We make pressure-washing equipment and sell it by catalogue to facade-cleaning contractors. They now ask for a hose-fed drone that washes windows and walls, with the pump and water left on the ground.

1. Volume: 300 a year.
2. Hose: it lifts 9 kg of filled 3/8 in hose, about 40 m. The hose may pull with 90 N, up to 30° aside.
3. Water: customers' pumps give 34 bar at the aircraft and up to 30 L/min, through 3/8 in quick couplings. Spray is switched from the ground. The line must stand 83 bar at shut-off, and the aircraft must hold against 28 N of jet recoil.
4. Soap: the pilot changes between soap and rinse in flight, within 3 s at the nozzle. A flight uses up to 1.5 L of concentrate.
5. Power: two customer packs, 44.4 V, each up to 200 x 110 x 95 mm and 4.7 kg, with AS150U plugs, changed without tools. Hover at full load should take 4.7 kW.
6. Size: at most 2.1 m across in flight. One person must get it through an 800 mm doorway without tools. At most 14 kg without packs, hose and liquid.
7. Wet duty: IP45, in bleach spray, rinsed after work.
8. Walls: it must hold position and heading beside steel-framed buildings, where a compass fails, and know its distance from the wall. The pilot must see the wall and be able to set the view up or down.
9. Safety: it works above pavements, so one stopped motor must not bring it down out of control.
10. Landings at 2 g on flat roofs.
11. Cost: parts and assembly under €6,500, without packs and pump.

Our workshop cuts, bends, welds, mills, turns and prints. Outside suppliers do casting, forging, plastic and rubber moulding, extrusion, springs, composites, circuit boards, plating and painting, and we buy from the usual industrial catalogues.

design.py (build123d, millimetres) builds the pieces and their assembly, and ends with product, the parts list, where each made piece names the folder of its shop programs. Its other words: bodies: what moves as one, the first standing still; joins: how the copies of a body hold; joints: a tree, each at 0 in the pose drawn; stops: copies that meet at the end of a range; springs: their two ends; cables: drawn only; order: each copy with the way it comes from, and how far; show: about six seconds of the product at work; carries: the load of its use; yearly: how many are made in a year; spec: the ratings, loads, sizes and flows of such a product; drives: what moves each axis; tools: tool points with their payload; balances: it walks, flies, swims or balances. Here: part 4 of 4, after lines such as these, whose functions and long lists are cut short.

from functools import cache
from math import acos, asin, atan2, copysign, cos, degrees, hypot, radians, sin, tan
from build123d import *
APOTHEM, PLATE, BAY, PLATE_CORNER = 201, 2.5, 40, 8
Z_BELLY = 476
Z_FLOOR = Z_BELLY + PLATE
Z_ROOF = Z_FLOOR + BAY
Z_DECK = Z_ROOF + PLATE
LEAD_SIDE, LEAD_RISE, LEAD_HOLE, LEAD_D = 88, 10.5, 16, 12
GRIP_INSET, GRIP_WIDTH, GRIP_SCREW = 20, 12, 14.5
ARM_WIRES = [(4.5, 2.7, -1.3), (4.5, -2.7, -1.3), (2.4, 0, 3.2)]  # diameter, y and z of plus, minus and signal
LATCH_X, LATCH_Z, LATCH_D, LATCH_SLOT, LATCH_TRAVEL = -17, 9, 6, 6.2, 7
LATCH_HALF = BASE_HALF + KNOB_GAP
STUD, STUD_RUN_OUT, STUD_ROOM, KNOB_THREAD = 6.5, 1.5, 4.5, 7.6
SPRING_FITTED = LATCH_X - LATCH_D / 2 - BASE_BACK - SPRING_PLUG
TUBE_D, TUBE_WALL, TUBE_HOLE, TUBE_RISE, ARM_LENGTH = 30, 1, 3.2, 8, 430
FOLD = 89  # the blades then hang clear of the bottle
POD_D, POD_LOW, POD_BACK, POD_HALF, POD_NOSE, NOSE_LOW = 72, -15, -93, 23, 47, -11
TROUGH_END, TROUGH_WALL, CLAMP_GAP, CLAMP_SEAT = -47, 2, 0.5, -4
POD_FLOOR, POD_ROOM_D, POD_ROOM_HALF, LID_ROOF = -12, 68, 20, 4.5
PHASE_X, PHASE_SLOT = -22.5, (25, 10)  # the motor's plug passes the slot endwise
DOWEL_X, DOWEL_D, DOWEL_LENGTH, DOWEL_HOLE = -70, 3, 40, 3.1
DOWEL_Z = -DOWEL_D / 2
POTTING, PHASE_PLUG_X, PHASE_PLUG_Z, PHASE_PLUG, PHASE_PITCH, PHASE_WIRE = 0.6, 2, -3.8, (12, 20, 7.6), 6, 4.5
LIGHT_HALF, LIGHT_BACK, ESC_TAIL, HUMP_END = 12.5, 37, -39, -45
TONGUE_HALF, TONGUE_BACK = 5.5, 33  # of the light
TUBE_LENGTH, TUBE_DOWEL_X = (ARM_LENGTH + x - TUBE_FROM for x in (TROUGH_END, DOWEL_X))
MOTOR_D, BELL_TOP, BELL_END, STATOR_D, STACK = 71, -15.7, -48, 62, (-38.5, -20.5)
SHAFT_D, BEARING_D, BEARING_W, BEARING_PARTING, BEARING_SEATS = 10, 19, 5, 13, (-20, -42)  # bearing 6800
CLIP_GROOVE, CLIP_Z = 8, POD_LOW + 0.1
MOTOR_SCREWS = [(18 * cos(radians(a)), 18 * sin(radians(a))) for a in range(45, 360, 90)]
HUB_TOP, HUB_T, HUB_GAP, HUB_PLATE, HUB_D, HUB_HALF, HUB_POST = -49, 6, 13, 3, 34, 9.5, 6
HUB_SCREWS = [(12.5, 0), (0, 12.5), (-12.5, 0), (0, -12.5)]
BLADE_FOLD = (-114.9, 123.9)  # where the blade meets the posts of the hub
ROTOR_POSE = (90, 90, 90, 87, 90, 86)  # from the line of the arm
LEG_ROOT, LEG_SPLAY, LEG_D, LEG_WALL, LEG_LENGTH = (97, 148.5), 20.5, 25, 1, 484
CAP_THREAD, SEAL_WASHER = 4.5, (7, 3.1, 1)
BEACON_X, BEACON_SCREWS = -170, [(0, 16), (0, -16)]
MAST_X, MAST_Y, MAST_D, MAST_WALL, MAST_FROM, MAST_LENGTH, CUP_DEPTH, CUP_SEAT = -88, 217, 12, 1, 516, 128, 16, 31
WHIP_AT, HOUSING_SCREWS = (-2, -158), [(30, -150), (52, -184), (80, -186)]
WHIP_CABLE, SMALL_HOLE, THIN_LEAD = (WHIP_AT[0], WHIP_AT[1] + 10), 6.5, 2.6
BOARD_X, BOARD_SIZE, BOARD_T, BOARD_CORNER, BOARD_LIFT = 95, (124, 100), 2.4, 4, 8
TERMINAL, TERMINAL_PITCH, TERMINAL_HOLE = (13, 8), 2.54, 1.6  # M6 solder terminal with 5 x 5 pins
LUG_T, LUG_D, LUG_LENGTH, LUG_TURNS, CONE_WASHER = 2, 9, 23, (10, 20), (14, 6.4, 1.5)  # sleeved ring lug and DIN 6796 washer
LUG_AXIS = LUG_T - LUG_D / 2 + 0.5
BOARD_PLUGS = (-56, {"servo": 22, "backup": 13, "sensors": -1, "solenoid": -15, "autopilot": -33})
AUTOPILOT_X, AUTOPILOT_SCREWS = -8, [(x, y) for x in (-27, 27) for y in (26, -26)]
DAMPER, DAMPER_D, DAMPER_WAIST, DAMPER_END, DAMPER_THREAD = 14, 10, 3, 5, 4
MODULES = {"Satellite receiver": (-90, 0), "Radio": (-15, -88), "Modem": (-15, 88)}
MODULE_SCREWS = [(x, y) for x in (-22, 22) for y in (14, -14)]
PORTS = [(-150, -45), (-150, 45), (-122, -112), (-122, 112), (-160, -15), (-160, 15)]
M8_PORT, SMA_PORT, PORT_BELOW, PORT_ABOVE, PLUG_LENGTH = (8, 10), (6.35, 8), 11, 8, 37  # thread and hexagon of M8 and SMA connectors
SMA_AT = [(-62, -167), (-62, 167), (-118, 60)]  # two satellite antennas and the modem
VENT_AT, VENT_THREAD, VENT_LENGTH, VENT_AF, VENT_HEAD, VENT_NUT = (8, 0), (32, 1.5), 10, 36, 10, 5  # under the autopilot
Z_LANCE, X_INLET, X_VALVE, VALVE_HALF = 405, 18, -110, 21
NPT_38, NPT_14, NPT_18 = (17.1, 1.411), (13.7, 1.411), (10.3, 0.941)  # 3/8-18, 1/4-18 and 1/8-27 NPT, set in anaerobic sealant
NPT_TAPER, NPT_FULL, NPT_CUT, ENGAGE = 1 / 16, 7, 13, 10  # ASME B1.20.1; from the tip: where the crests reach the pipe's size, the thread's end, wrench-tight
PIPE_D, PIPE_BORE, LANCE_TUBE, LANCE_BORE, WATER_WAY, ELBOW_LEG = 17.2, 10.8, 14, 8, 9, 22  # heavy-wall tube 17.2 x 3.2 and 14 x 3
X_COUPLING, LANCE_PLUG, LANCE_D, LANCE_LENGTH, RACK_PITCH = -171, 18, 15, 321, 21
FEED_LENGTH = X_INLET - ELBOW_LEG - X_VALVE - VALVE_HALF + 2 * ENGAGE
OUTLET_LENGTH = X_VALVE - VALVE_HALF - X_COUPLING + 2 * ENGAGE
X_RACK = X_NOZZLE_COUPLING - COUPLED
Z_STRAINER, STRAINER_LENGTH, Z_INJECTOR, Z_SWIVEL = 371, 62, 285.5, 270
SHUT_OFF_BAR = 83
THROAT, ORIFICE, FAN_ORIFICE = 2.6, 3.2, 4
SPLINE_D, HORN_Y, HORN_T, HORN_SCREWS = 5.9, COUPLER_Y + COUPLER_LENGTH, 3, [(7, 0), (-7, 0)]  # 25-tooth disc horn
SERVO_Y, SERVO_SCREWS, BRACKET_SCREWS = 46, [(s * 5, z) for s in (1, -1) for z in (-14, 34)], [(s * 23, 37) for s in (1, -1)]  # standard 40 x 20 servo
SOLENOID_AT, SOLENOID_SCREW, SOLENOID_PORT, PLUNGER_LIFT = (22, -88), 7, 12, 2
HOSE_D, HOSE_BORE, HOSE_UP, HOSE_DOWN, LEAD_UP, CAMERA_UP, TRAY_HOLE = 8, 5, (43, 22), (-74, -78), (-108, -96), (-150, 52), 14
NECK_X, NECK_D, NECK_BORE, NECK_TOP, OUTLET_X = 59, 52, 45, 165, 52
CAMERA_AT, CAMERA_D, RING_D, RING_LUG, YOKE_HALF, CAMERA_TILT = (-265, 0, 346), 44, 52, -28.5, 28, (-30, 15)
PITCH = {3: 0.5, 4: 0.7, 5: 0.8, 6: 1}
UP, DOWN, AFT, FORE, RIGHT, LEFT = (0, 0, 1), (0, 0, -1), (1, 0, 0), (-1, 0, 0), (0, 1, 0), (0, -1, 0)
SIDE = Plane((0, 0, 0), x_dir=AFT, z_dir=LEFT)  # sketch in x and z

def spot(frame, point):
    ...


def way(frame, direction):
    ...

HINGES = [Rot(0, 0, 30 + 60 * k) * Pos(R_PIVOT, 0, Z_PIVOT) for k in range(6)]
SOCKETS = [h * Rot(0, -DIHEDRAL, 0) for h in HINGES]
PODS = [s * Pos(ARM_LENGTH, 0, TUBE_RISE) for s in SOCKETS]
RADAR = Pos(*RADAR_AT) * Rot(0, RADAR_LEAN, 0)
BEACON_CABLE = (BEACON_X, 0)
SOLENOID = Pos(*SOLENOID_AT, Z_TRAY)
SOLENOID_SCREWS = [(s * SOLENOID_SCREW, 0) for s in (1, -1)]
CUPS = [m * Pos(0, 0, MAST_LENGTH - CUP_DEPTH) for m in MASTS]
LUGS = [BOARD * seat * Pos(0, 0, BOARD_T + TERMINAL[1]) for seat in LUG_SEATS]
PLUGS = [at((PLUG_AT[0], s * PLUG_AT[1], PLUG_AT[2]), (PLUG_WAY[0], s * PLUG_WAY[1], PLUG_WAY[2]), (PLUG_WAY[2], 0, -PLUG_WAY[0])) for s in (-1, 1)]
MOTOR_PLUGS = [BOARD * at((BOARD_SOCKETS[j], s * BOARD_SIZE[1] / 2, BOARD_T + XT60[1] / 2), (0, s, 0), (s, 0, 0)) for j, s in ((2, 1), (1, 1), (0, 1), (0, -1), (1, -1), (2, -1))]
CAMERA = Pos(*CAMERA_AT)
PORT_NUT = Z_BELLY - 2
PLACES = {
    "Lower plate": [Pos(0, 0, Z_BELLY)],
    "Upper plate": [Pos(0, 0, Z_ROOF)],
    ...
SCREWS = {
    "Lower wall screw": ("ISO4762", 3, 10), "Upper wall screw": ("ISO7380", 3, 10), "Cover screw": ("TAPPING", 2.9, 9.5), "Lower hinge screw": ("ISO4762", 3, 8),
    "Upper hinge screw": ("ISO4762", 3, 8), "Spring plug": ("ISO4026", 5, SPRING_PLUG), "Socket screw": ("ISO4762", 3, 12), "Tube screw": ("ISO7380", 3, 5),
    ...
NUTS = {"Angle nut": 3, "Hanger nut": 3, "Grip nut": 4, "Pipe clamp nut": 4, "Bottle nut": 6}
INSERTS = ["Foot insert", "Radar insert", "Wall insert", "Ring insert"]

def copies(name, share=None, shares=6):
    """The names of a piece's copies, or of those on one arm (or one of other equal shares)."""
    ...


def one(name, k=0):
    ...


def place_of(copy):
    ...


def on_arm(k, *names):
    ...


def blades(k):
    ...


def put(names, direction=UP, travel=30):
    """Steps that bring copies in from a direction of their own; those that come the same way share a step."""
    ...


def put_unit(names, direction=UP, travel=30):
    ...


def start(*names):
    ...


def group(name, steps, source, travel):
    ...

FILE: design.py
def threaded_in(names):
    return [{"put": [copy], "in_place": "threaded"} for copy in names]


def thread(size, a, b, male=False):
    d, pitch = size if isinstance(size, tuple) else (size, PITCH[size])
    return {"male": male, "d": d, "pitch": pitch, "from": list(a), "to": list(b)}


def threads(size, low, high, centres=((0, 0),), plane=Plane.XY, male=False):
    return [thread(size, spot(plane.location, (*c, low)), spot(plane.location, (*c, high)), male) for c in centres]


def made(name, material, finish, **more):
    return {name: {"folder": name.lower().replace(" ", "_"), "material": material, "finish": finish, **more}}


def bought(name, what, finish, material, grams, **more):
    return {name: {"bought": what, "finish": finish, "material": material, "grams": grams, **more}}


CARBON, CARBON_TUBE = "carbon fibre", "roll-wrapped carbon fibre tube, twill skin, clear-coated, 90 GPa lengthwise"
ALLOY, STAINLESS = "aluminium 6061-T6", "stainless steel 316"
WEAVE, BLUE, COAL, BLACK, BRIGHT = "#303033 plastic", "#0cb4dc plastic", "#232326 plastic", "#161618 paint", "stainless steel"
M8_FINE, SMA = (M8_PORT[0], 1), (SMA_PORT[0], 0.706)
MOTOR = "outrunner motor 6218, 150 rpm/V, 44.4 V, 60 A 2660 W peak, coated windings, IPX6"
ROTOR_BEARING = "stainless ball bearing 6800-2RS, 10 x 19 x 5, two rubber seals, waterproof grease"
SPRAY_VALVE = "ball valve 3/8 NPT, stainless, PTFE seats, 138 bar"
SERVO = "waterproof servo 45 kg cm, 12 V 3 A, metal gears, with disc horn"
SOLENOID_VALVE = "solenoid valve 12 V 6 W, normally shut, with return spring"
SWIVEL = "hose swivel 3/8 NPT with 3/8 in quick plug, 310 bar"
LANCE_SET, NOZZLE_SET = "quick coupling 3/8 in, socket and plug", "quick coupling 1/4 in with four-way nozzle rack"
PLUG_SET = "AS150U battery plug with boot, 44.4 V, 150 A steady"
PHASE_SET = "sealed three-pole motor connector 60 A, plug and socket"

PIECES = {}

for entry in [
    *(made(n, ALLOY, "#303033 anodised") for n in ("Lower plate", "Upper plate", "Payload plate", "Leg doubler", "Hanger")),
    bought("Arm tube", f"{CARBON_TUBE}, {TUBE_D} x {TUBE_WALL} x {TUBE_LENGTH}, cross-drilled", WEAVE, CARBON, 52),
    bought("Leg", f"{CARBON_TUBE}, {LEG_D} x {LEG_WALL} x {LEG_LENGTH}", WEAVE, CARBON, 57),
    bought("Mast", f"{CARBON_TUBE}, {MAST_D} x {MAST_WALL} x {MAST_LENGTH}", WEAVE, CARBON, 7),
    *(made(n, "PETG", BLUE) for n in ("Corner wall", "Mast wall", "Tail wall", "Splash cover", "Battery guide", "Battery divider", "Battery stop", "Radar bracket")),
    *(made(n, "PETG", COAL) for n in ("Lead clip", "Mast box left", "Mast box right", "Mast cover", "Antenna cup", "Antenna housing", "Fold stop",
                                      "Servo bracket", "Cage half", "Brace", "Lance rest", "Camera bracket", "Camera cheek", "Camera ring")),
    *(made(n, ALLOY, "#161618 anodised") for n in ("Hinge base", "Arm socket", "Pod housing", "Pod lid", "Propeller hub", "Propeller plate", "Leg socket", "Pipe saddle", "Pipe cap")),
    *(made(n, "PA6-GF30", "#3a3a3d plastic") for n in ("Blade CCW", "Blade CW")),
    made("Terminal hood", "PA12", COAL),
    made("Pivot pin", "stainless steel 303", BRIGHT),
    made("Latch bar", "stainless steel 303", BRIGHT, threads=threads(4, 0, STUD - STUD_RUN_OUT, male=True)
         + threads(4, 2 * (LATCH_HALF + STUD), 2 * LATCH_HALF + STUD + STUD_RUN_OUT, male=True)),
    made("Wall gasket", "foam", "light grey rubber"),
    made("Latch knob", ALLOY, "#b01820 anodised", threads=threads(4, STUD_RUN_OUT, KNOB_THREAD)),
    made("Latch spring", "stainless steel 304", BRIGHT),
    made("Standoff", ALLOY, "aluminium"),
    made("Coupler", ALLOY, "aluminium"),
    made("Hanger angle", "aluminium 5052-H32", "aluminium"),
    made("Power board", "FR4", "green plastic"),
    *(made(n, STAINLESS, BRIGHT, threads=threads(size, 0, ENGAGE, male=True) + threads(size, length, length - ENGAGE, male=True)) for n, size, length in
      (("Feed pipe", NPT_38, FEED_LENGTH), ("Outlet pipe", NPT_38, OUTLET_LENGTH), ("Lance", NPT_14, LANCE_LENGTH))),
    *({n: {"bought": f"{kind} {'' if kind == 'TAPPING' else 'M'}{d}x{length}", "finish": BRIGHT}} for n, (kind, d, length) in SCREWS.items()),
    *({n: {"bought": f"ISO10511 M{d}", "finish": BRIGHT}} for n, d in NUTS.items()),
    *({n: {"bought": "INSERT M3x4"}} for n in INSERTS),
    {"Blade washer": {"bought": "NYLON M8"}, "Bottle washer": {"bought": "ISO7089 M6", "finish": BRIGHT}},
    bought("Blade sleeve", "plain spacer 8 x 5.2 x 13, stainless", BRIGHT, "stainless steel 303", 3),
    bought("Wave spring", "wave spring with flat ends for a 9 mm shaft, stainless, 25 N/mm", BRIGHT, "stainless steel 304", 0.3),
    *(bought(n, ROTOR_BEARING, BRIGHT, "stainless steel 420", grams) for n, grams in (("Bearing outer ring", 4), ("Bearing inner ring", 1.5))),
    bought("Wall spacer", "round spacer M3 x 40, aluminium", "aluminium", ALLOY, 1.5, threads=threads(3, 0, BAY)),
    bought("Board spacer", "round spacer M3 x 8, aluminium", "aluminium", ALLOY, 0.5, threads=threads(3, 0, BOARD_LIFT)),
    bought("Damper", "waisted silicone gel mount 10 x 14, 1 N/mm, M3 both ends", "light grey rubber", "silicone", 2,
           threads=threads(3, 0, DAMPER_THREAD) + threads(3, DAMPER, DAMPER - DAMPER_THREAD)),
    bought("Arm grommet", "slit three-wire sealing grommet for a 20 mm hole", "black rubber", "rubber EPDM", 2.3),
    bought("Cover seal", "self-adhesive closed-cell foam tape 8 x 1.5", "light grey rubber", "foam", 0.1),
    bought("Drain valve", "snap-in duckbill drain valve for a 6.5 mm hole", "black rubber", "rubber EPDM", 0.2),
    bought("Bay vent", "screw-in membrane vent M32 x 1.5 with O-ring, oil-repellent ePTFE, IP68, 16 L/min at 12 mbar", "black plastic", "PC", 9,
           threads=threads(VENT_THREAD, -PLATE, -VENT_LENGTH, male=True)),
    bought("Vent nut", "nylon lock nut M32 x 1.5", "black plastic", "PA6", 2, threads=threads(VENT_THREAD, 0, VENT_NUT)),
    bought("Tray nut", "sealing cap nut M3 with captive O-ring, stainless", BRIGHT, "stainless steel 304", 0.9, threads=threads(3, 0, CAP_THREAD)),
    bought("Seal washer", "bonded sealing washer M3, stainless and EPDM", BRIGHT, "stainless steel 304", 0.2),
    bought("Drag washer", "polyurethane washer 8.4 x 16 x 2, 92 Shore A", "black rubber", "TPU", 0.4),
    {"Pod dowel": {"bought": f"ISO2338 {DOWEL_D}x{DOWEL_LENGTH}", "finish": BRIGHT}},
    bought("Lance sleeve", "adhesive-lined heat-shrink sleeve 19 / 6", "#26292d plastic", "LDPE", 8),
    bought("Small grommet", "slit rubber grommet for a 6.5 mm hole", "black rubber", "rubber EPDM", 0.4),
    bought("Payload grommet", "rubber grommet for a 14 mm hole", "black rubber", "rubber EPDM", 0.8),
    bought("Lead grip", "cushioned P-clip for 12 mm cable, stainless", BRIGHT, "stainless steel 304", 6),
    bought("Board terminal", "solder terminal M6, 25 pins, 250 A", "tin", "brass C360", 11, threads=threads(6, TERMINAL[1], 0)),
    bought("Terminal washer", "conical spring washer DIN 6796 M6, stainless", BRIGHT, "stainless spring steel 301", 1.4),
    bought("Ring lug", "insulated ring lug M6 for 8 AWG", "tin", "copper", 5),
    bought("Lead grommet", "rubber grommet for a 16 mm hole", "black rubber", "rubber EPDM", 1),
    bought("Cable bush", "nylon cable bushing for a 20 mm hole", "black plastic", "PA6", 0.7),
    bought("Pivot bush", "fibre-filled polymer bush 8 x 10 x 7, 80 MPa", "dark grey plastic", "PA6-GF30", 0.3),
    bought("Speed controller", "potted motor speed controller 80 A, 44.4 V, IPX7, with flying leads", "black plastic", "FR4", 62),
    *(bought(n, PHASE_SET, "#f0a818 plastic", "PA6", 3) for n in ("Phase plug", "Phase socket")),
    bought("Light", "LED anti-collision light 5 V 1 W", "#e9e6df plastic", "PC", 4),
    bought("Motor stator", MOTOR, "copper", "electrical steel M270-35A", 235, threads=threads(4, POD_LOW, POD_LOW - 7, MOTOR_SCREWS)),
    bought("Lead boot", MOTOR, "black rubber", "rubber EPDM", 0.8),
    bought("Motor bell", MOTOR, BLACK, ALLOY, 150, threads=threads(3, HUB_TOP, BEARING_SEATS[1] - 1, HUB_SCREWS)),
    {"Shaft clip": {"bought": f"DIN6799 {CLIP_GROOVE}", "finish": BRIGHT}},
    bought("Boot", "ribbed rubber tip for 25 mm tube", "black rubber", "rubber EPDM", 24),
    bought("Strap", "hook-and-loop cinch strap 25 x 550", "black fabric", "fabric", 14, flexible=True),
    bought("Radar", "77 GHz distance radar 12 V 2.5 W", "#2c2c2e plastic", "PBT-GF30", 110),
    bought("Beacon", "remote identification beacon 5 V 0.5 W", COAL, "ABS", 25, threads=threads(3, 0, 7, BEACON_SCREWS)),
    bought("Antenna", "helical satellite antenna, SMA", "#3c3d40 plastic", "ABS", 24, threads=threads(SMA, 3, 9.5)),
    bought("Whip antenna", "2.4 GHz whip antenna", "black plastic", "TPE", 9),
    bought("Motor socket", "XT60PW board socket 60 A", "#f0a818 plastic", "PA6", 4),
    bought("Motor plug", "XT60 plug 60 A", "#f0a818 plastic", "PA6", 4),
    bought("Autopilot", "flight controller on its carrier, two supply inputs, a stop gate in each motor signal, 5 V 3 W", "#e8701a plastic", "ABS", 75),
    *(bought(n, what, finish, ALLOY, grams, threads=threads(3, 0, 7, MODULE_SCREWS)) for n, what, finish, grams in
      (("Satellite receiver", "dual-antenna satellite receiver 5 V 1 W", BLACK, 40), ("Radio", "control and video radio with stop output, 12 V 4 W", "aluminium", 74),
       ("Modem", "cellular modem 5 V 3 W", "dark grey paint", 60))),
    bought("Port", "M8 panel socket, 4 poles, sealed", "nickel", "brass C360", 5, threads=threads(M8_FINE, -PLATE, -PORT_BELOW, male=True)),
    bought("Port nut", "panel nut M8 x 1", "nickel", "brass C360", 0.7, threads=threads(M8_FINE, 0, 2)),
    bought("Port plug", "M8 cable plug, 4 poles, sealed", "#3b3b3d plastic", "TPU", 7, threads=threads(M8_FINE, 0, 7)),
    bought("Port cap", "M8 sealing cap", "black plastic", "PA6", 0.6, threads=threads(M8_FINE, 0, 7)),
    bought("Aerial socket", "SMA bulkhead socket", "brass", "brass C360", 3, threads=threads(SMA, -PLATE, -PORT_BELOW, male=True)),
    bought("Aerial nut", "SMA panel nut", "brass", "brass C360", 0.4, threads=threads(SMA, 0, 2)),
    bought("Aerial plug", "SMA cable plug", "brass", "brass C360", 3, threads=threads(SMA, 0, 7)),
    bought("Modem antenna", "cellular stub antenna, SMA", "black plastic", "ABS", 4, threads=threads(SMA, 0, 7)),
    bought("Plug boot", PLUG_SET, "black rubber", "PVC", 9),
    bought("Battery plug", PLUG_SET, "#f0a818 plastic", "PA6", 16),
    bought("Elbow", "elbow 3/8 NPT, stainless", BRIGHT, STAINLESS, 75,
           threads=[t for plane in (Plane.XY, Plane.YZ) for t in threads(NPT_38, -ELBOW_LEG, ENGAGE + 0.5 - ELBOW_LEG, plane=plane)]),
    bought("Valve body", SPRAY_VALVE, BRIGHT, STAINLESS, 90,
           threads=[t for s in (1, -1) for t in threads(NPT_38, s * VALVE_HALF, s * (VALVE_HALF - ENGAGE - 0.5), plane=Plane.YZ)]),
    bought("Valve ball", SPRAY_VALVE, BRIGHT, STAINLESS, 14),
    bought("Lance coupling", LANCE_SET, BRIGHT, STAINLESS, 68, threads=threads(NPT_38, 0, ENGAGE + 0.5)),
    bought("Lance plug", LANCE_SET, BRIGHT, STAINLESS, 32, threads=threads(NPT_14, LANCE_PLUG, LANCE_PLUG - ENGAGE - 0.5)),
    bought("Nozzle coupling", NOZZLE_SET, BRIGHT, STAINLESS, 62, threads=threads(NPT_14, 0, ENGAGE + 0.5)),
    bought("Nozzle rack", NOZZLE_SET, BRIGHT, STAINLESS, 130, threads=threads(NPT_18, 16, 7.5, [(0, -k * RACK_PITCH) for k in range(4)])),
    bought("Long nozzle", f"long-range nozzle 1/8 NPT, {ORIFICE} mm", BRIGHT, STAINLESS, 50, threads=threads(NPT_18, 0, -8, male=True)),
    bought("Fan nozzle", f"fan nozzle 1/8 NPT, {FAN_ORIFICE} mm", BRIGHT, STAINLESS, 18, threads=threads(NPT_18, 0, -8, male=True)),
    bought("Servo case", SERVO, "black plastic", ALLOY, 70),
    bought("Servo horn", SERVO, "aluminium", ALLOY, 6, threads=threads(3, -HORN_Y, -HORN_Y - HORN_T, HORN_SCREWS, SIDE)),
    bought("Riser", "hexagon nipple 3/8 NPT, stainless", BRIGHT, STAINLESS, 40,
           threads=threads(NPT_38, 0, -ENGAGE, male=True) + threads(NPT_38, Z_LANCE - ELBOW_LEG - Z_STRAINER, Z_LANCE - ELBOW_LEG - Z_STRAINER + ENGAGE, male=True)),
    bought("Strainer", "in-line strainer 3/8 NPT, stainless, 138 bar", BRIGHT, STAINLESS, 85,
           threads=threads(NPT_38, 0, -ENGAGE - 0.5) + threads(NPT_38, -STRAINER_LENGTH, ENGAGE + 0.5 - STRAINER_LENGTH)),
    bought("Injector", f"downstream chemical injector 3/8 NPT, {THROAT} mm throat, stainless body and check valve, both 138 bar", BRIGHT, STAINLESS, 120,
           threads=[t for z, s in ((Z_STRAINER - STRAINER_LENGTH, 1), (Z_SWIVEL, -1)) for t in threads(NPT_38, z - Z_INJECTOR, z - Z_INJECTOR + s * ENGAGE, male=True)]
           + threads(NPT_18, -12, -5.5, plane=Plane.YZ)),
    bought("Metering tip", "metering tip with barb", "#1c8fd0 plastic", "PP", 3, threads=threads(NPT_18, 0, -6, male=True)),
    bought("Swivel body", SWIVEL, BRIGHT, STAINLESS, 28, threads=threads(NPT_38, 0, -ENGAGE - 0.5)),
    bought("Swivel plug", SWIVEL, BRIGHT, STAINLESS, 20),
    bought("Solenoid body", SOLENOID_VALVE, "#dedcdc plastic", "PP", 85, threads=threads(3, 0, 7, SOLENOID_SCREWS)),
    bought("Solenoid plunger", SOLENOID_VALVE, BRIGHT, "stainless steel 430", 8),
    *(bought(n, "clear hose 5 x 8", "#e6e4dc plastic", "silicone", grams, tube=HOSE_D) for n, grams in (("Suction hose", 17), ("Injector hose", 10))),
    bought("Bottle", "tank 1.9 L with mounting ears", "#efebe4 plastic", "HDPE", 150, threads=threads((NECK_D, 3), NECK_TOP, NECK_TOP - 20, [(NECK_X, 0)], male=True)),
    bought("Bottle cap", "vented screw cap 52 mm", "black plastic", "PP", 18, threads=threads((NECK_D, 3), -21, 0)),
    bought("Thumb screw", "thumb screw M3 x 8", BRIGHT, "stainless steel 303", 2.5, threads=threads(3, 0, -8, male=True)),
    bought("Camera", "sealed pilot's camera 12 V 2 W", "aluminium", ALLOY, 70),
    bought("Lens", "sealed pilot's camera 12 V 2 W", "#10181c plastic", "glass", 0.5),
]:
    PIECES.update(entry)


def pairs(a, b, how):
    """Joins each copy of a to the copy of b that carries it."""
    first, second = copies(a), copies(b)
    return [[c, second[n * len(second) // len(first)], how] for n, c in enumerate(first)]


JOINS = [
    *pairs("Cable bush", "Hinge base", "press"), *pairs("Pivot bush", "Hinge base", "press"), *pairs("Leg doubler", "Lower plate", "glue"),
    *pairs("Arm grommet", "Splash cover", "press"),  # the wall sits in its groove
    *pairs("Arm tube", "Arm socket", "clamp"), *pairs("Arm tube", "Pod housing", "clamp"), *pairs("Arm tube", "Pod lid", "clamp"),
    *pairs("Speed controller", "Pod lid", "glue"), *pairs("Light", "Pod lid", "glue"),  # both are potted in resin
    *pairs("Shaft clip", "Motor bell", "snap"), *pairs("Bearing outer ring", "Motor stator", "press"), *pairs("Bearing inner ring", "Motor bell", "press"),
    *pairs("Leg", "Leg socket", "clamp"), *pairs("Boot", "Leg", "press"),
    *pairs("Foot insert", "Radar bracket", "press"), *pairs("Radar insert", "Radar bracket", "press"), *pairs("Ring insert", "Camera ring", "press"),
    *([c, one("Mast wall", n % 2), "press"] for n, c in enumerate(copies("Wall insert"))),  # the knurled inserts are melted in
    ["Mast-1", "Mast box left-1", "glue"], ["Mast-2", "Mast box right-1", "glue"], *pairs("Antenna cup", "Mast", "glue"), ["Whip antenna-1", "Antenna housing-1", "glue"],
    *([one(half, n), "Outlet pipe-1" if n == 2 else "Feed pipe-1", "clamp"] for half in ("Pipe saddle", "Pipe cap") for n in range(3)),
    *pairs("Cage half", "Injector", "clamp"), *pairs("Motor socket", "Power board", "solder"), *pairs("Board terminal", "Power board", "solder"),
    *pairs("Motor plug", "Motor socket", "press"), *pairs("Phase plug", "Phase socket", "press"),  # sprung contacts hold them, and they are pulled by hand
    *pairs("Lead boot", "Pod housing", "press"), *pairs("Cover seal", "Splash cover", "glue"), *pairs("Lance sleeve", "Lance", "press"),
    *pairs("Battery plug", "Plug boot", "glue"),  # the boot is shrunk on over hot-melt adhesive
    ["Suction hose-1", "Bottle-1", "press"], ["Suction hose-1", "Solenoid body-1", "press"], ["Injector hose-1", "Solenoid body-1", "press"], ["Injector hose-1", "Metering tip-1", "press"],
]

BODIES = {"frame": ["Lower plate-1"]}
JOINTS, STOPS_AT, SPRING_LIST, DRIVES = [], [], [], []
for k, (hinge, pod) in enumerate(zip(HINGES, PODS)):
    arm, latch, rotor, fold = (f"{word} {k + 1}" for word in ("arm", "latch", "rotor", "fold"))
    BODIES[latch] = on_arm(k, "Latch bar", "Latch knob")
    BODIES[arm] = on_arm(k, "Arm socket", "Drag washer", "Pivot pin", "Pin lock screw", "Socket screw", "Tube screw", "Arm tube", "Pod housing", "Pod dowel", "Pod lid",
                         "Pod clamp screw", "Lid screw", "Speed controller", "Phase plug", "Phase socket", "Light", "Motor stator", "Lead boot", "Motor screw",
                         "Bearing outer ring")
    BODIES[rotor] = on_arm(k, "Motor bell", "Bearing inner ring", "Shaft clip", "Propeller hub", "Propeller plate", "Hub screw", "Blade bolt",
                           "Blade sleeve", "Blade washer", "Wave spring")
    JOINTS += [
        {"name": latch, "type": "slide", "on": "frame", "moves": latch, "at": spot(hinge, (LATCH_X, 0, LATCH_Z)), "axis": way(hinge, FORE), "range": [0, LATCH_TRAVEL]},
        {"name": fold, "type": "hinge", "on": "frame", "moves": arm, "at": spot(hinge, (0, 0, 0)), "axis": way(hinge, RIGHT), "range": [0, FOLD],
         "holds_by": [one("Latch bar", k), one("Arm socket", k)], "after": {latch: LATCH_TRAVEL, f"blade {k + 1}a": 87, f"blade {k + 1}b": -87, rotor: 90 - ROTOR_POSE[k]}},
        {"name": rotor, "type": "hinge", "on": arm, "moves": rotor, "at": spot(pod, (0, 0, BELL_END)), "axis": way(pod, UP)}]
    STOPS_AT += [{"joint": latch, "at": end, "between": [one("Latch bar", k), one(name, k)]} for end, name in ((0, "Arm socket"), (LATCH_TRAVEL, "Hinge base"))]
    STOPS_AT += [{"joint": fold, "at": 0, "between": [one("Arm socket", k), one("Hinge base", k)]},
                 {"joint": fold, "at": FOLD, "between": [one("Arm socket", k), one("Fold stop", k)]}]
    SPRING_LIST += [{"copy": c, "from": ["frame", spot(place_of(c), (0, 0, 0))], "to": [latch, spot(place_of(c), (0, 0, SPRING_FITTED))]} for c in copies("Latch spring", k)]
    DRIVES.append({"joint": rotor, "by": [one("Motor stator", k), one("Motor bell", k)], "rated": 1.8, "peak": 3.8, "speed": 36000})
    for side, copy, spring in zip("ab", blades(k), copies("Wave spring", k)):
        name = f"blade {k + 1}{side}"
        BODIES[name] = [copy]
        ends = sorted(angle * (-1) ** k for angle in BLADE_FOLD)
        JOINTS.append({"name": name, "type": "hinge", "on": rotor, "moves": name, "at": spot(place_of(copy), (0, 0, 0)), "axis": way(pod, UP), "range": ends,
                       "holds_by": [spring, copy]})
        STOPS_AT += [{"joint": name, "at": end, "between": [copy, one("Propeller hub", k)]} for end in ends]

BODIES.update({"valve": ["Valve ball-1", "Coupler-1", *copies("Coupler screw"), "Servo horn-1"], "plunger": ["Solenoid plunger-1"], "swivel": ["Swivel plug-1"],
               "camera": ["Camera ring-1", "Camera-1", "Lens-1", "Camera lock screw-1", *copies("Ring insert"), *copies("Thumb screw")]})
JOINTS += [
    {"name": "spray valve", "type": "hinge", "on": "frame", "moves": "valve", "at": (X_VALVE, 0, Z_LANCE), "axis": RIGHT, "range": [0, 90]},
    {"name": "injector valve", "type": "slide", "on": "frame", "moves": "plunger", "at": spot(SOLENOID, (0, 0, 25)), "axis": UP, "range": [0, PLUNGER_LIFT]},
    {"name": "hose swivel", "type": "hinge", "on": "frame", "moves": "swivel", "at": (X_INLET, 0, Z_SWIVEL - 17), "axis": UP},
    {"name": "camera tilt", "type": "hinge", "on": "frame", "moves": "camera", "at": CAMERA_AT, "axis": RIGHT, "range": list(CAMERA_TILT),
     "holds_by": ["Thumb screw-1", "Camera cheek-1"]}]
STOPS_AT += [{"joint": "camera tilt", "at": end, "between": ["Camera ring-1", "Camera bracket-1"]} for end in CAMERA_TILT]
STOPS_AT += [{"joint": "injector valve", "at": end, "between": ["Solenoid plunger-1", "Solenoid body-1"]} for end in (0, PLUNGER_LIFT)]
DRIVES += [{"joint": "spray valve", "by": ["Servo case-1", "Servo horn-1"], "rated": 3, "peak": 4.4, "speed": 300},
           {"joint": "injector valve", "by": ["Solenoid body-1", "Solenoid plunger-1"], "rated": 8, "peak": 12, "speed": 40}]


def arm_steps(k):
    """The hinge is built first, then tube and pod go on; the whole arm comes down on the lower plate."""
    def step(name, direction=UP, travel=30):
        return put(copies(name, k), direction, travel)

    upper, lower = (list(rings) for rings in zip(copies("Bearing outer ring", k), copies("Bearing inner ring", k)))
    # The stator is bolted to the press nest. A tube through its empty upper seat backs the lower inner ring while the shaft goes in;
    # the upper bearing follows under a flat drift on both rings, with the bell backed at its hub, so no press force passes the balls
    motor = start(one("Motor stator", k), one("Lead boot", k)) + put_unit(lower, DOWN) + step("Motor bell", DOWN, 45) + put_unit(upper) + step("Shaft clip", FORE, 20)
    lid = start(one("Pod lid", k)) + step("Speed controller", DOWN) + step("Light", DOWN)
    # The plug comes up through the slot nose first and is laid over; the motor follows it
    plug = {"put": [one("Phase plug", k)], "turn": {"at": list(spot(PODS[k], (PHASE_X, 0, PHASE_PLUG_Z))), "axis": list(way(PODS[k], LEFT)), "angle": 90},
            "from": list(way(PODS[k], DOWN)), "travel": 60}
    mate = {"put": [one("Phase socket", k)], "path": [list(way(PODS[k], move)) for move in ((8, 0, 0), (0, 0, 30))]}
    housing = start(one("Pod housing", k)) + [plug] + group(f"motor {k + 1}", motor, way(PODS[k], DOWN), 30) + step("Motor screw") + [mate]
    socket = group(f"socket {k + 1}", start(one("Arm socket", k)) + step("Drag washer"), way(HINGES[k], AFT), 40)
    return group(f"arm {k + 1}", start(one("Hinge base", k)) + step("Cable bush", DOWN) + step("Pivot bush") + step("Latch bar", UP, 60) + step("Latch knob") + step("Latch spring", DOWN)
                 + step("Spring plug") + socket + step("Pivot pin") + step("Pin lock screw") + step("Fold stop", DOWN)
                 + step("Arm tube", AFT, 45) + step("Tube screw") + step("Socket screw") + step("Pod dowel", UP, 45) + group(f"pod {k + 1}", housing, way(PODS[k], DOWN), 40)
                 + group(f"lid {k + 1}", lid, way(PODS[k], UP), 40) + step("Pod clamp screw") + step("Lid screw"), UP, 60)


def propeller_steps(k):
    steps = (start(one("Propeller hub", k)) + put(copies("Blade sleeve", k)) + put(copies("Blade washer", k), DOWN) + put(blades(k), DOWN) + put(copies("Wave spring", k))
             + put(copies("Propeller plate", k), DOWN) + put(copies("Blade bolt", k)))
    return group(f"propeller {k + 1}", steps, way(PODS[k], DOWN), 30) + put(copies("Hub screw", k), UP, 35)


DECK_STEPS = (start("Upper plate-1") + put("Battery guide") + put("Battery divider") + put("Battery stop") + put("Lead clip") + threaded_in(copies("Strap"))
              + put("Tray screw") + put("Tray nut") + put(["Small grommet-2"])
              + group("radar bracket", start("Radar bracket-1") + put("Foot insert") + put("Radar insert"), UP, 30) + put("Seal washer") + put("Foot screw") + put("Beacon") + put("Beacon screw"))
PIPE_STEPS = (start("Valve body-1", "Valve ball-1") + put("Feed pipe", DOWN) + put("Outlet pipe") + put("Elbow", AFT) + put_unit(["Lance coupling-1", "Lance plug-1"]))
SERVO_STEPS = start("Servo bracket-1") + put_unit(["Servo case-1", "Servo horn-1"], RIGHT) + put("Servo screw") + put("Coupler", DOWN) + put("Coupler screw")
CAMERA_STEPS = start("Camera ring-1") + put("Ring insert") + put_unit(["Camera-1", "Lens-1"]) + put("Camera lock screw")
PAYLOAD_STEPS = (
    start("Payload plate-1") + put("Payload grommet") + put("Pipe saddle") + group("pipework", PIPE_STEPS, UP, 50)
    + group("servo", SERVO_STEPS, UP, 50) + put("Bracket screw") + put("Pipe cap") + put("Pipe clamp screw", UP, 40) + put("Pipe clamp nut")
    + put("Riser", DOWN) + put("Strainer", DOWN) + put("Injector", DOWN) + put("Metering tip") + put_unit(["Swivel body-1", "Swivel plug-1"], DOWN)
    + put("Cage half", RIGHT) + put("Cage screw") + put_unit(["Solenoid body-1", "Solenoid plunger-1"]) + put("Solenoid screw")
    + put("Hanger angle", DOWN) + put("Angle screw") + put("Angle nut") + put(["Hanger-1"], DOWN) + put(["Hanger-2"]) + put("Hanger screw") + put("Hanger nut")
    + put("Lance rest") + put("Camera bracket", DOWN) + put("Camera screw") + put("Camera cheek", DOWN) + put("Cheek screw")
    + group("camera", CAMERA_STEPS, DOWN, 60) + put("Thumb screw"))


def wall_steps(copy, inserts):
    return group(copy, start(copy) + put(inserts), UP, 50)


def cup_steps(n):
    return group(f"cup {n + 1}", start(one("Antenna cup", n)) + put([one("Aerial socket", n + 3)], UP, 40) + put([one("Aerial nut", n + 3)]), UP, 30)


ORDER = (
    start("Lower plate-1") + put("Leg doubler") + put("Leg socket") + put("Leg socket screw") + put("Standoff", DOWN) + put("Upper standoff screw")
    + put("Port") + put("Port nut") + put(copies("Aerial socket")[:3]) + put(copies("Aerial nut")[:3]) + put(["Small grommet-1"]) + put("Drain valve") + put("Bay vent") + put("Vent nut")
    + put("Board spacer") + put("Damper") + put("Belly screw") + group("board", start("Power board-1") + put("Motor socket", LEFT) + put("Board terminal"), UP, 30)
    + put("Board screw") + put("Autopilot") + put("Autopilot screw")
    + [s for name in MODULES for s in put(name)] + put("Module screw")
    + [s for k in range(6) for s in arm_steps(k)] + put("Lower hinge screw")
    + put("Wall spacer") + put("Lower wall screw") + [s for c in copies("Wall gasket")[:6] for s in put([c], UP, 50)]
    + [s for k in range(6) for s in group(f"cover {k + 1}", start(one("Splash cover", k)) + put(copies("Cover seal", k), AFT), UP, 50)]
    + put("Arm grommet", DOWN, 10) + put("Motor plug", UP, 15)
    + group("whip", start("Antenna housing-1") + put("Whip antenna", DOWN), DOWN, 30) + put("Housing screw")
    + put("Corner wall", UP, 50) + wall_steps("Tail wall-1", copies("Lead grommet"))
    + [s for n in range(2) for s in wall_steps(one("Mast wall", n), copies("Wall insert")[n::2])] + put("Cover screw")
    + put("Lead grip") + put("Grip screw") + put("Grip nut") + put("Ring lug") + put("Terminal washer") + put("Terminal screw") + put("Terminal hood") + put("Hood screw")
    + [s for c in copies("Wall gasket")[6:] for s in put([c])]
    + group("deck", DECK_STEPS, UP, 40) + put("Upper hinge screw") + put("Upper wall screw") + put("Radar", FORE) + put("Radar screw")
    + put("Mast box left", LEFT) + put("Mast box right", RIGHT) + put("Mast box screw") + put(["Mast cover-1"]) + put(["Mast cover-2"], DOWN) + put("Mast cover screw")
    + put("Mast", UP, 40) + cup_steps(0) + cup_steps(1) + put("Antenna")
    + [{"put": [one("Plug boot", n), one("Battery plug", n)], "from": list(way(PLUGS[n], UP)), "travel": 30} for n in range(2)]
    + put("Port plug") + put("Port cap") + put("Aerial plug") + put("Modem antenna") + put("Leg", UP, 45) + put("Leg clamp screw") + put("Boot", UP, 45)
    + group("payload", PAYLOAD_STEPS, DOWN, 120) + put(copies("Lower standoff screw")[:4]) + [{"put": copies("Brace"), "from": list(DOWN), "travel": 30}] + put(copies("Lower standoff screw")[4:])
    + put("Bottle", AFT, 130) + put("Lower bottle bolt") + put("Upper bottle bolt") + put("Bottle washer") + put("Bottle nut") + put("Bottle cap") + threaded_in(["Suction hose-1", "Injector hose-1"])
    + group("lance", start("Lance-1") + put("Lance sleeve", UP, LANCE_LENGTH), FORE, 90) + put_unit(["Nozzle coupling-1", "Nozzle rack-1"]) + put("Long nozzle") + put("Fan nozzle")
    + [s for k in range(6) for s in propeller_steps(k)])


def cable(d, finish, *runs):
    """Runs are (body, frame, points); the cable passes each point toward the next."""
    stations = [(body, Vector(spot(frame, p))) for body, frame, points in runs for p in points]
    through = []
    for n, (body, point) in enumerate(stations):
        before, after = stations[max(n - 1, 0)][1], stations[min(n + 1, len(stations) - 1)][1]
        heading = sum(((b - a).normalized() for a, b in ((before, point), (point, after)) if (b - a).length > 0), Vector())
        through.append([body, [round(v, 2) for v in point], [round(v, 3) for v in heading.normalized()]])
    return {"d": d, "finish": finish, "through": through}


def on_frame(*points):
    return "frame", Location(), points

# Rails: 44.4 V from two packs through the AS150U plugs and 8 AWG silicone leads: 106 A in hover with packs, bottle and hose, and 360 A for seconds at full thrust.
# A lead thus takes 53 A, 106 A if the other pack drops out, and 180 A for seconds. It is bolted to 250 A terminals and fused at 140 A, under the plug's steady rating;
# the packs bring their own cell protection. The power board clamps a 60 A surge on the bus at 73 V.
# Its four converters work to 75 V; each lies behind a fuse, a resistor and a second clamp of its own, which hold it under 69 V. The autopilot's two run down to 20 V.
# Each motor: three 12 AWG silicone phase leads (4.5 across, 200 C; 18 A in hover, 60 A for seconds) and a sealed connector from its 80 A speed controller,
# which takes two such wires from an XT60 socket behind a 60 A fuse, and a signal lead from the autopilot.
# Each light: 5 V from its speed controller, with which it is potted in the lid. The rotors have no brakes or encoders.
# 5 V, 1.5 A, twice: the autopilot's two supplies, each from a converter and on a plug of its own.
# 12 V for the servo alone, 2 A at its rated torque and 3 A stalled: from its own converter through a 10 A plug to port 4, whose contacts bear 4 A.
# 12 V for the rest, 1.2 A, with a very fast fuse for each: radar on port 1 (0.21 A, fused at 0.5), camera on port 2 (0.17 A, fused at 0.5), radio (0.33 A, fused at 1)
# and solenoid on port 3 (0.5 A, fused at 1, switched by the power board's transistor).
# The autopilot's carrier takes only the signals of the ports, and passes the video on to the radio.
# Satellite antennas: coaxial leads through two SMA sockets to the receiver. Whip: coaxial lead to the radio. Stub antenna: coaxial lead from the third SMA socket to the modem.
# Modem, beacon and receiver: 5 V and data from the autopilot.
# Stop: a guarded switch on the pilot's transmitter. The radio's stop line runs in its cable to the autopilot's carrier and shuts a gate in each motor's signal,
# past the autopilot; without a signal the speed controllers stop. A lost link leaves the gates open. The plugs isolate the aircraft.
CABLES, Z_PILOT = [], Z_FLOOR + DAMPER + 5.5
RED, DARK, COAX = "red rubber", "black rubber", "#d9a58a plastic"
OUTER_LOOP = [(17.5, 7, -3.7), (20, 11, -3.5), (19.5, 17, -3.5), (15.5, 24, -3.5), (8, 28.5, -3.5), (-2, 28.5, -2.8), (-10, 24.5, POTTING)]
MIDDLE_LOOP = [(19.5, 1, -4.8), (23.5, 5.5, -7.5), (23, 12, -9), (18.5, 20, -9), (10, 27, -9), (-2, 29, -8.5), (-12, 25, -5), (-17, 21, POTTING)]
for k, (hinge, socket, pod) in enumerate(zip(HINGES, SOCKETS, PODS)):
    arm, s = f"arm {k + 1}", 1 if k < 3 else -1
    for (d, y, z), finish in zip(ARM_WIRES, (RED, DARK, "white rubber")):
        x0 = MOTOR_PLUGS[k].position.X - s * y
        detour = {0: [], 1: [(x0 - 20, 110, 494), (25, 125, 497)], 2: [(x0 - 22, 84, 503), (10, 62, 503), (-50, 52, 500)]}[min(k, 5 - k)]
        if finish == "white rubber":
            feed = [(AUTOPILOT_X + 14 - 14 * min(k, 5 - k), s * 21, Z_PILOT), (AUTOPILOT_X + 16 - 16 * min(k, 5 - k), s * 36, 501)]
            feed += {0: [(50, s * 48, 509), (95, s * 62, 505)], 1: [(-4, s * 70, 504), (0, s * 112, 503)], 2: [(-60, s * 45, 503)]}[min(k, 5 - k)]
        else:
            feed = [spot(MOTOR_PLUGS[k], (-y, 0, along)) for along in (16, 24)] + [(x, s * v + y, h + y) for x, v, h in detour]
        by_dowel = DOWEL_Z + copysign((DOWEL_D + d) / 2 + 0.5, z)
        CABLES.append(cable(d, finish, on_frame(*feed), ("frame", hinge, [(-66, y, z), (-56, y, z), (-46, y, z), (-38, y, z), (-18, y, z - 1)]),
                            (arm, socket, [(6, y, z + 5), (22, y, z + TUBE_RISE), (60, y, z + TUBE_RISE)]),
                            (arm, pod, [(POD_BACK, y, by_dowel), (DOWEL_X, y, by_dowel), (TROUGH_END - 10, y, by_dowel), (ESC_TAIL, y, z - 2)])))
    for finish, pole in (("blue rubber", 0), ("yellow rubber", 1), ("green rubber", -1)):
        y = pole * PHASE_PITCH
        CABLES.append(cable(PHASE_WIRE, finish, (arm, pod, [(PHASE_X, y, POD_LOW), (PHASE_X + 0.3, y, POD_FLOOR), (PHASE_X + 4, y, -6), (PHASE_PLUG_X - PHASE_PLUG[0], y, PHASE_PLUG_Z)])))
        loop = [(u, (pole or 1) * v, z) for u, v, z in (OUTER_LOOP if pole else MIDDLE_LOOP)]
        CABLES.append(cable(PHASE_WIRE, finish, (arm, pod, [(PHASE_PLUG_X + PHASE_PLUG[0], y, PHASE_PLUG_Z), *loop])))
    CABLES.append(cable(1.5, DARK, (arm, pod, [(28, 0, 2.5), (TONGUE_BACK, 0, 2.5)])))

Z_BOARD, Z_PORT, Z_PLUG = Z_FLOOR + BOARD_LIFT + BOARD_T, Z_FLOOR + PORT_ABOVE, PORT_NUT - PLUG_LENGTH
Z_CONTACT = Z_FLOOR - PORT_BELOW
for s, hole, plug, lugs, cup in zip((-1, 1), PLACES["Lead grommet"], PLUGS, (LUGS[:2], LUGS[2:]), CUPS):
    sleeve_end = -GRIP_INSET - GRIP_WIDTH
    CABLES.append(cable(LEAD_D, DARK, ("frame", hole, [(0, 0, along) for along in (sleeve_end, -14, 4, 9)]), on_frame((252, s * 44, 470), (283, s * 59, 431)), ("frame", plug, [(0, 0, 0)])))
    for finish, lug, side in zip((RED, DARK), lugs, (s, -s)):
        CABLES.append(cable(5.8, finish, ("frame", lug, [(LUG_LENGTH, 0, LUG_AXIS), (LUG_LENGTH + 3, 0, LUG_AXIS - 0.2)]), ("frame", hole, [(0, 3 * side, sleeve_end)])))
    x, y = SMA_AT[s > 0]
    CABLES.append(cable(2.6, COAX, on_frame(spot(cup, (0, 0, CUP_SEAT - PLATE - PORT_ABOVE)), (MAST_X, s * MAST_Y, 530), (MAST_X, s * MAST_Y, Z_BELLY - 3),
                                            (-79, s * 219, 415), (-62, s * 194, 366), (x + 2, y + s * 2, 392), (x, y, 425), (x, y, Z_PLUG), (x, y, Z_CONTACT))))
    CABLES.append(cable(2, COAX, on_frame((x, y, Z_PORT), (x, y - s * 5, 499), (-68, s * 120, 508), (-78, s * 50, 510), (-80, s * 32, 492), (-80, s * 21, 487))))


def board_plug(name):
    return BOARD_X + BOARD_PLUGS[0], BOARD_PLUGS[1][name], Z_BOARD


def into_port(n):
    return [(*PORTS[n], z) for z in (Z_PLUG - 7, Z_PLUG, Z_CONTACT)]


RADAR_LEAD = [spot(RADAR, (-9, -49, 0)), spot(RADAR, (-9, -60, -6)), (-250, -75, 545), (-251, -82, 496), (-232, -86, 438), (-192, -74, 409), (-160, -54, 416)]
CABLES += [
    cable(5.5, DARK, on_frame(*RADAR_LEAD, *into_port(0))),
    cable(5, DARK, ("camera", CAMERA, [(14, 0, 0), (22, 0, -3)]), on_frame((-215, 6, 316), (-188, 16, 312), (-160, 34, 328), (*CAMERA_UP, 372), (*CAMERA_UP, 400), *into_port(1))),
    cable(4.5, DARK, on_frame((SOLENOID_AT[0] + 11.5, SOLENOID_AT[1], 419), (60, -86, 421), (81, -84, 402), (80, -70, 345), (70, -35, 312), (50, -36, 324), (46, -46, 366), (30, -50, 383), (15, -50, 385),
                              (-70, -50, 385), (-88, -52, 384), (-108, -72, 378), (*LEAD_UP, 384), (*LEAD_UP, 400), *into_port(2))),
    cable(4, DARK, on_frame((X_VALVE, SERVO_Y + 30, 402), (X_VALVE - 2, 92, 403), (-119, 108, 415), *into_port(3))),
    cable(THIN_LEAD, COAX, on_frame((*WHIP_AT, Z_BELLY - 9), (WHIP_AT[0], WHIP_AT[1] + 5, Z_BELLY - 6.5), (*WHIP_CABLE, Z_BELLY - 3), (*WHIP_CABLE, Z_BELLY), (*WHIP_CABLE, Z_FLOOR + 2),
                                    (-4, -140, 485), (-9, -126, 484), (-15, -108, 484))),
    cable(THIN_LEAD, DARK, on_frame((*BEACON_CABLE, Z_DECK + 3), (*BEACON_CABLE, Z_ROOF - 2), (*BEACON_CABLE, Z_ROOF - 5), (-150, 0, 507), (-70, 0, 504), (AUTOPILOT_X - 30, 0, Z_PILOT))),
    cable(3, RED, on_frame(board_plug("autopilot"), (38, -32, Z_BOARD + 10), (34, -24, 503), (28, -14, 500), (AUTOPILOT_X + 30, -12, Z_PILOT))),
    cable(3, RED, on_frame(board_plug("backup"), (37, 13, Z_BOARD + 11), (30, 13, Z_PILOT + 3), (AUTOPILOT_X + 30, 13, Z_PILOT))),
    cable(2, COAX, on_frame((*SMA_AT[2], Z_PORT), (-114, 62, 496), (-95, 72, 498), (-66, 86, 489), (-50, 88, 487))),
    cable(3, RED, on_frame(board_plug("servo"), (38, 23, 506), (30, 32, 512), (0, 45, 513), (-80, 85, 512), (-118, 110, 501), (*PORTS[3], Z_PORT))),
    *(cable(2.5, RED, on_frame(board_plug("sensors"), (37, s * 4, 502), (29, s * 20, 508), (0, s * 29, 508), (-100, y, 506), (x + 4, y, 497), (x, y, Z_PORT)))
      for s, (x, y) in zip((-1, 1), PORTS)),
    cable(3, DARK, on_frame((-60, 6, 487), (-50, 6, 492), (AUTOPILOT_X - 30, 6, Z_PILOT))),
    *(cable(3, DARK, on_frame((-16, s * y, 488), (-16, s * 45, 494), (-16, s * 21, Z_PILOT))) for s, y in ((-1, 68), (1, 65))),
    cable(3, RED, on_frame(board_plug("sensors"), (38, -5, 504), (33, -30, 508), (28, -55, 495), (33, -78, 487), (24, -84, 486))),
    *(cable(2.5, DARK, on_frame((x, y, Z_PORT), (x + 4, y * 0.96, 498), (x + 30, y * 0.75, 511), (-55, y * 0.3, 512), (AUTOPILOT_X - 22, y * 0.16, Z_FLOOR + DAMPER + 11)))
      for x, y in PORTS if (x, y) != PORTS[2]),
    cable(2.5, DARK, on_frame((*PORTS[2], Z_PORT), (-117, -108, 499), (-80, -85, 512), (0, -45, 513), (38, -16, 507), board_plug("solenoid"))),
]

EVERY = range(1, 7)


def pose(latch, blade, fold):
    return {**{f"latch {n}": latch for n in EVERY}, **{f"fold {n}": fold for n in EVERY}, **{f"blade {n}{side}": s * blade for n in EVERY for side, s in (("a", 1), ("b", -1))}}


def spin(turns):
    return {f"rotor {n}": 360 * turns * (1 if n % 2 else -1) for n in EVERY}


product = {
    "name": "Hose-fed window cleaning drone",
    "yearly": 300,
    "pieces": PIECES,
    "bodies": BODIES,
    "joins": JOINS,
    "joints": JOINTS,
    "stops": STOPS_AT,
    "springs": SPRING_LIST,
    "drives": DRIVES,
    "cables": CABLES,
    "order": ORDER,
    "balances": True,
    "tools": [{"on": "Swivel plug-1", "at": [X_INLET, 0, Z_SWIVEL - 41], "payload_kg": 9}],
    "carries": [{"on": copies("Battery guide") + copies("Battery divider"), "newtons": 92}, {"on": ["Bottle-1"], "newtons": 20}, {"on": ["Swivel plug-1"], "newtons": 90}],
    "show": [{"move": pose(LATCH_TRAVEL, 87, 0), "seconds": 0.6}, {"move": pose(LATCH_TRAVEL, 87, 55), "seconds": 0.9}, {"move": pose(LATCH_TRAVEL, 87, 0), "seconds": 0.9},
             {"move": {**pose(0, 0, 0), "camera tilt": -20}, "seconds": 0.6}, {"light": True, "seconds": 0.2},
             {"move": {**spin(2), "spray valve": 90}, "seconds": 1.2, "steady": True},
             {"move": {**spin(4), "injector valve": PLUNGER_LIFT, "hose swivel": 180}, "seconds": 1.2, "steady": True},
             {"move": {**spin(6), "spray valve": 0, "injector valve": 0}, "seconds": 1.2, "steady": True}],
    "spec": {
        "grams": 12300,
        "volts": 44.4, "watts": 4700,  # in hover with packs, bottle and hose; 16 kW at full thrust
        "ip": 45,
        "loads": [{"on": "Pod housing-5", "newtons": 118, "way": list(way(PODS[4], UP)), "at": list(spot(PODS[4], (0, 0, POD_LOW)))},
                  {"on": "Long nozzle-1", "newtons": 28, "way": list(AFT), "at": [X_RACK - 90, 0, Z_LANCE]}, {"in": "Lance-1", "bar": 34},
                  {"in": "Feed pipe-1", "bar": SHUT_OFF_BAR},
                  {"on": "Swivel plug-1", "newtons": 90, "way": [0, 0.5, -0.866], "at": [X_INLET, 0, Z_SWIVEL - 41]}],
        "flows": [{"of": "water", "bar": 34, "in": [X_INLET, 0, Z_SWIVEL - 39], "out": [X_RACK - 88, 0, Z_LANCE], "open": {"spray valve": 90}, "shut": {"spray valve": 0}, "bore": THROAT - 0.2}],
    },
}
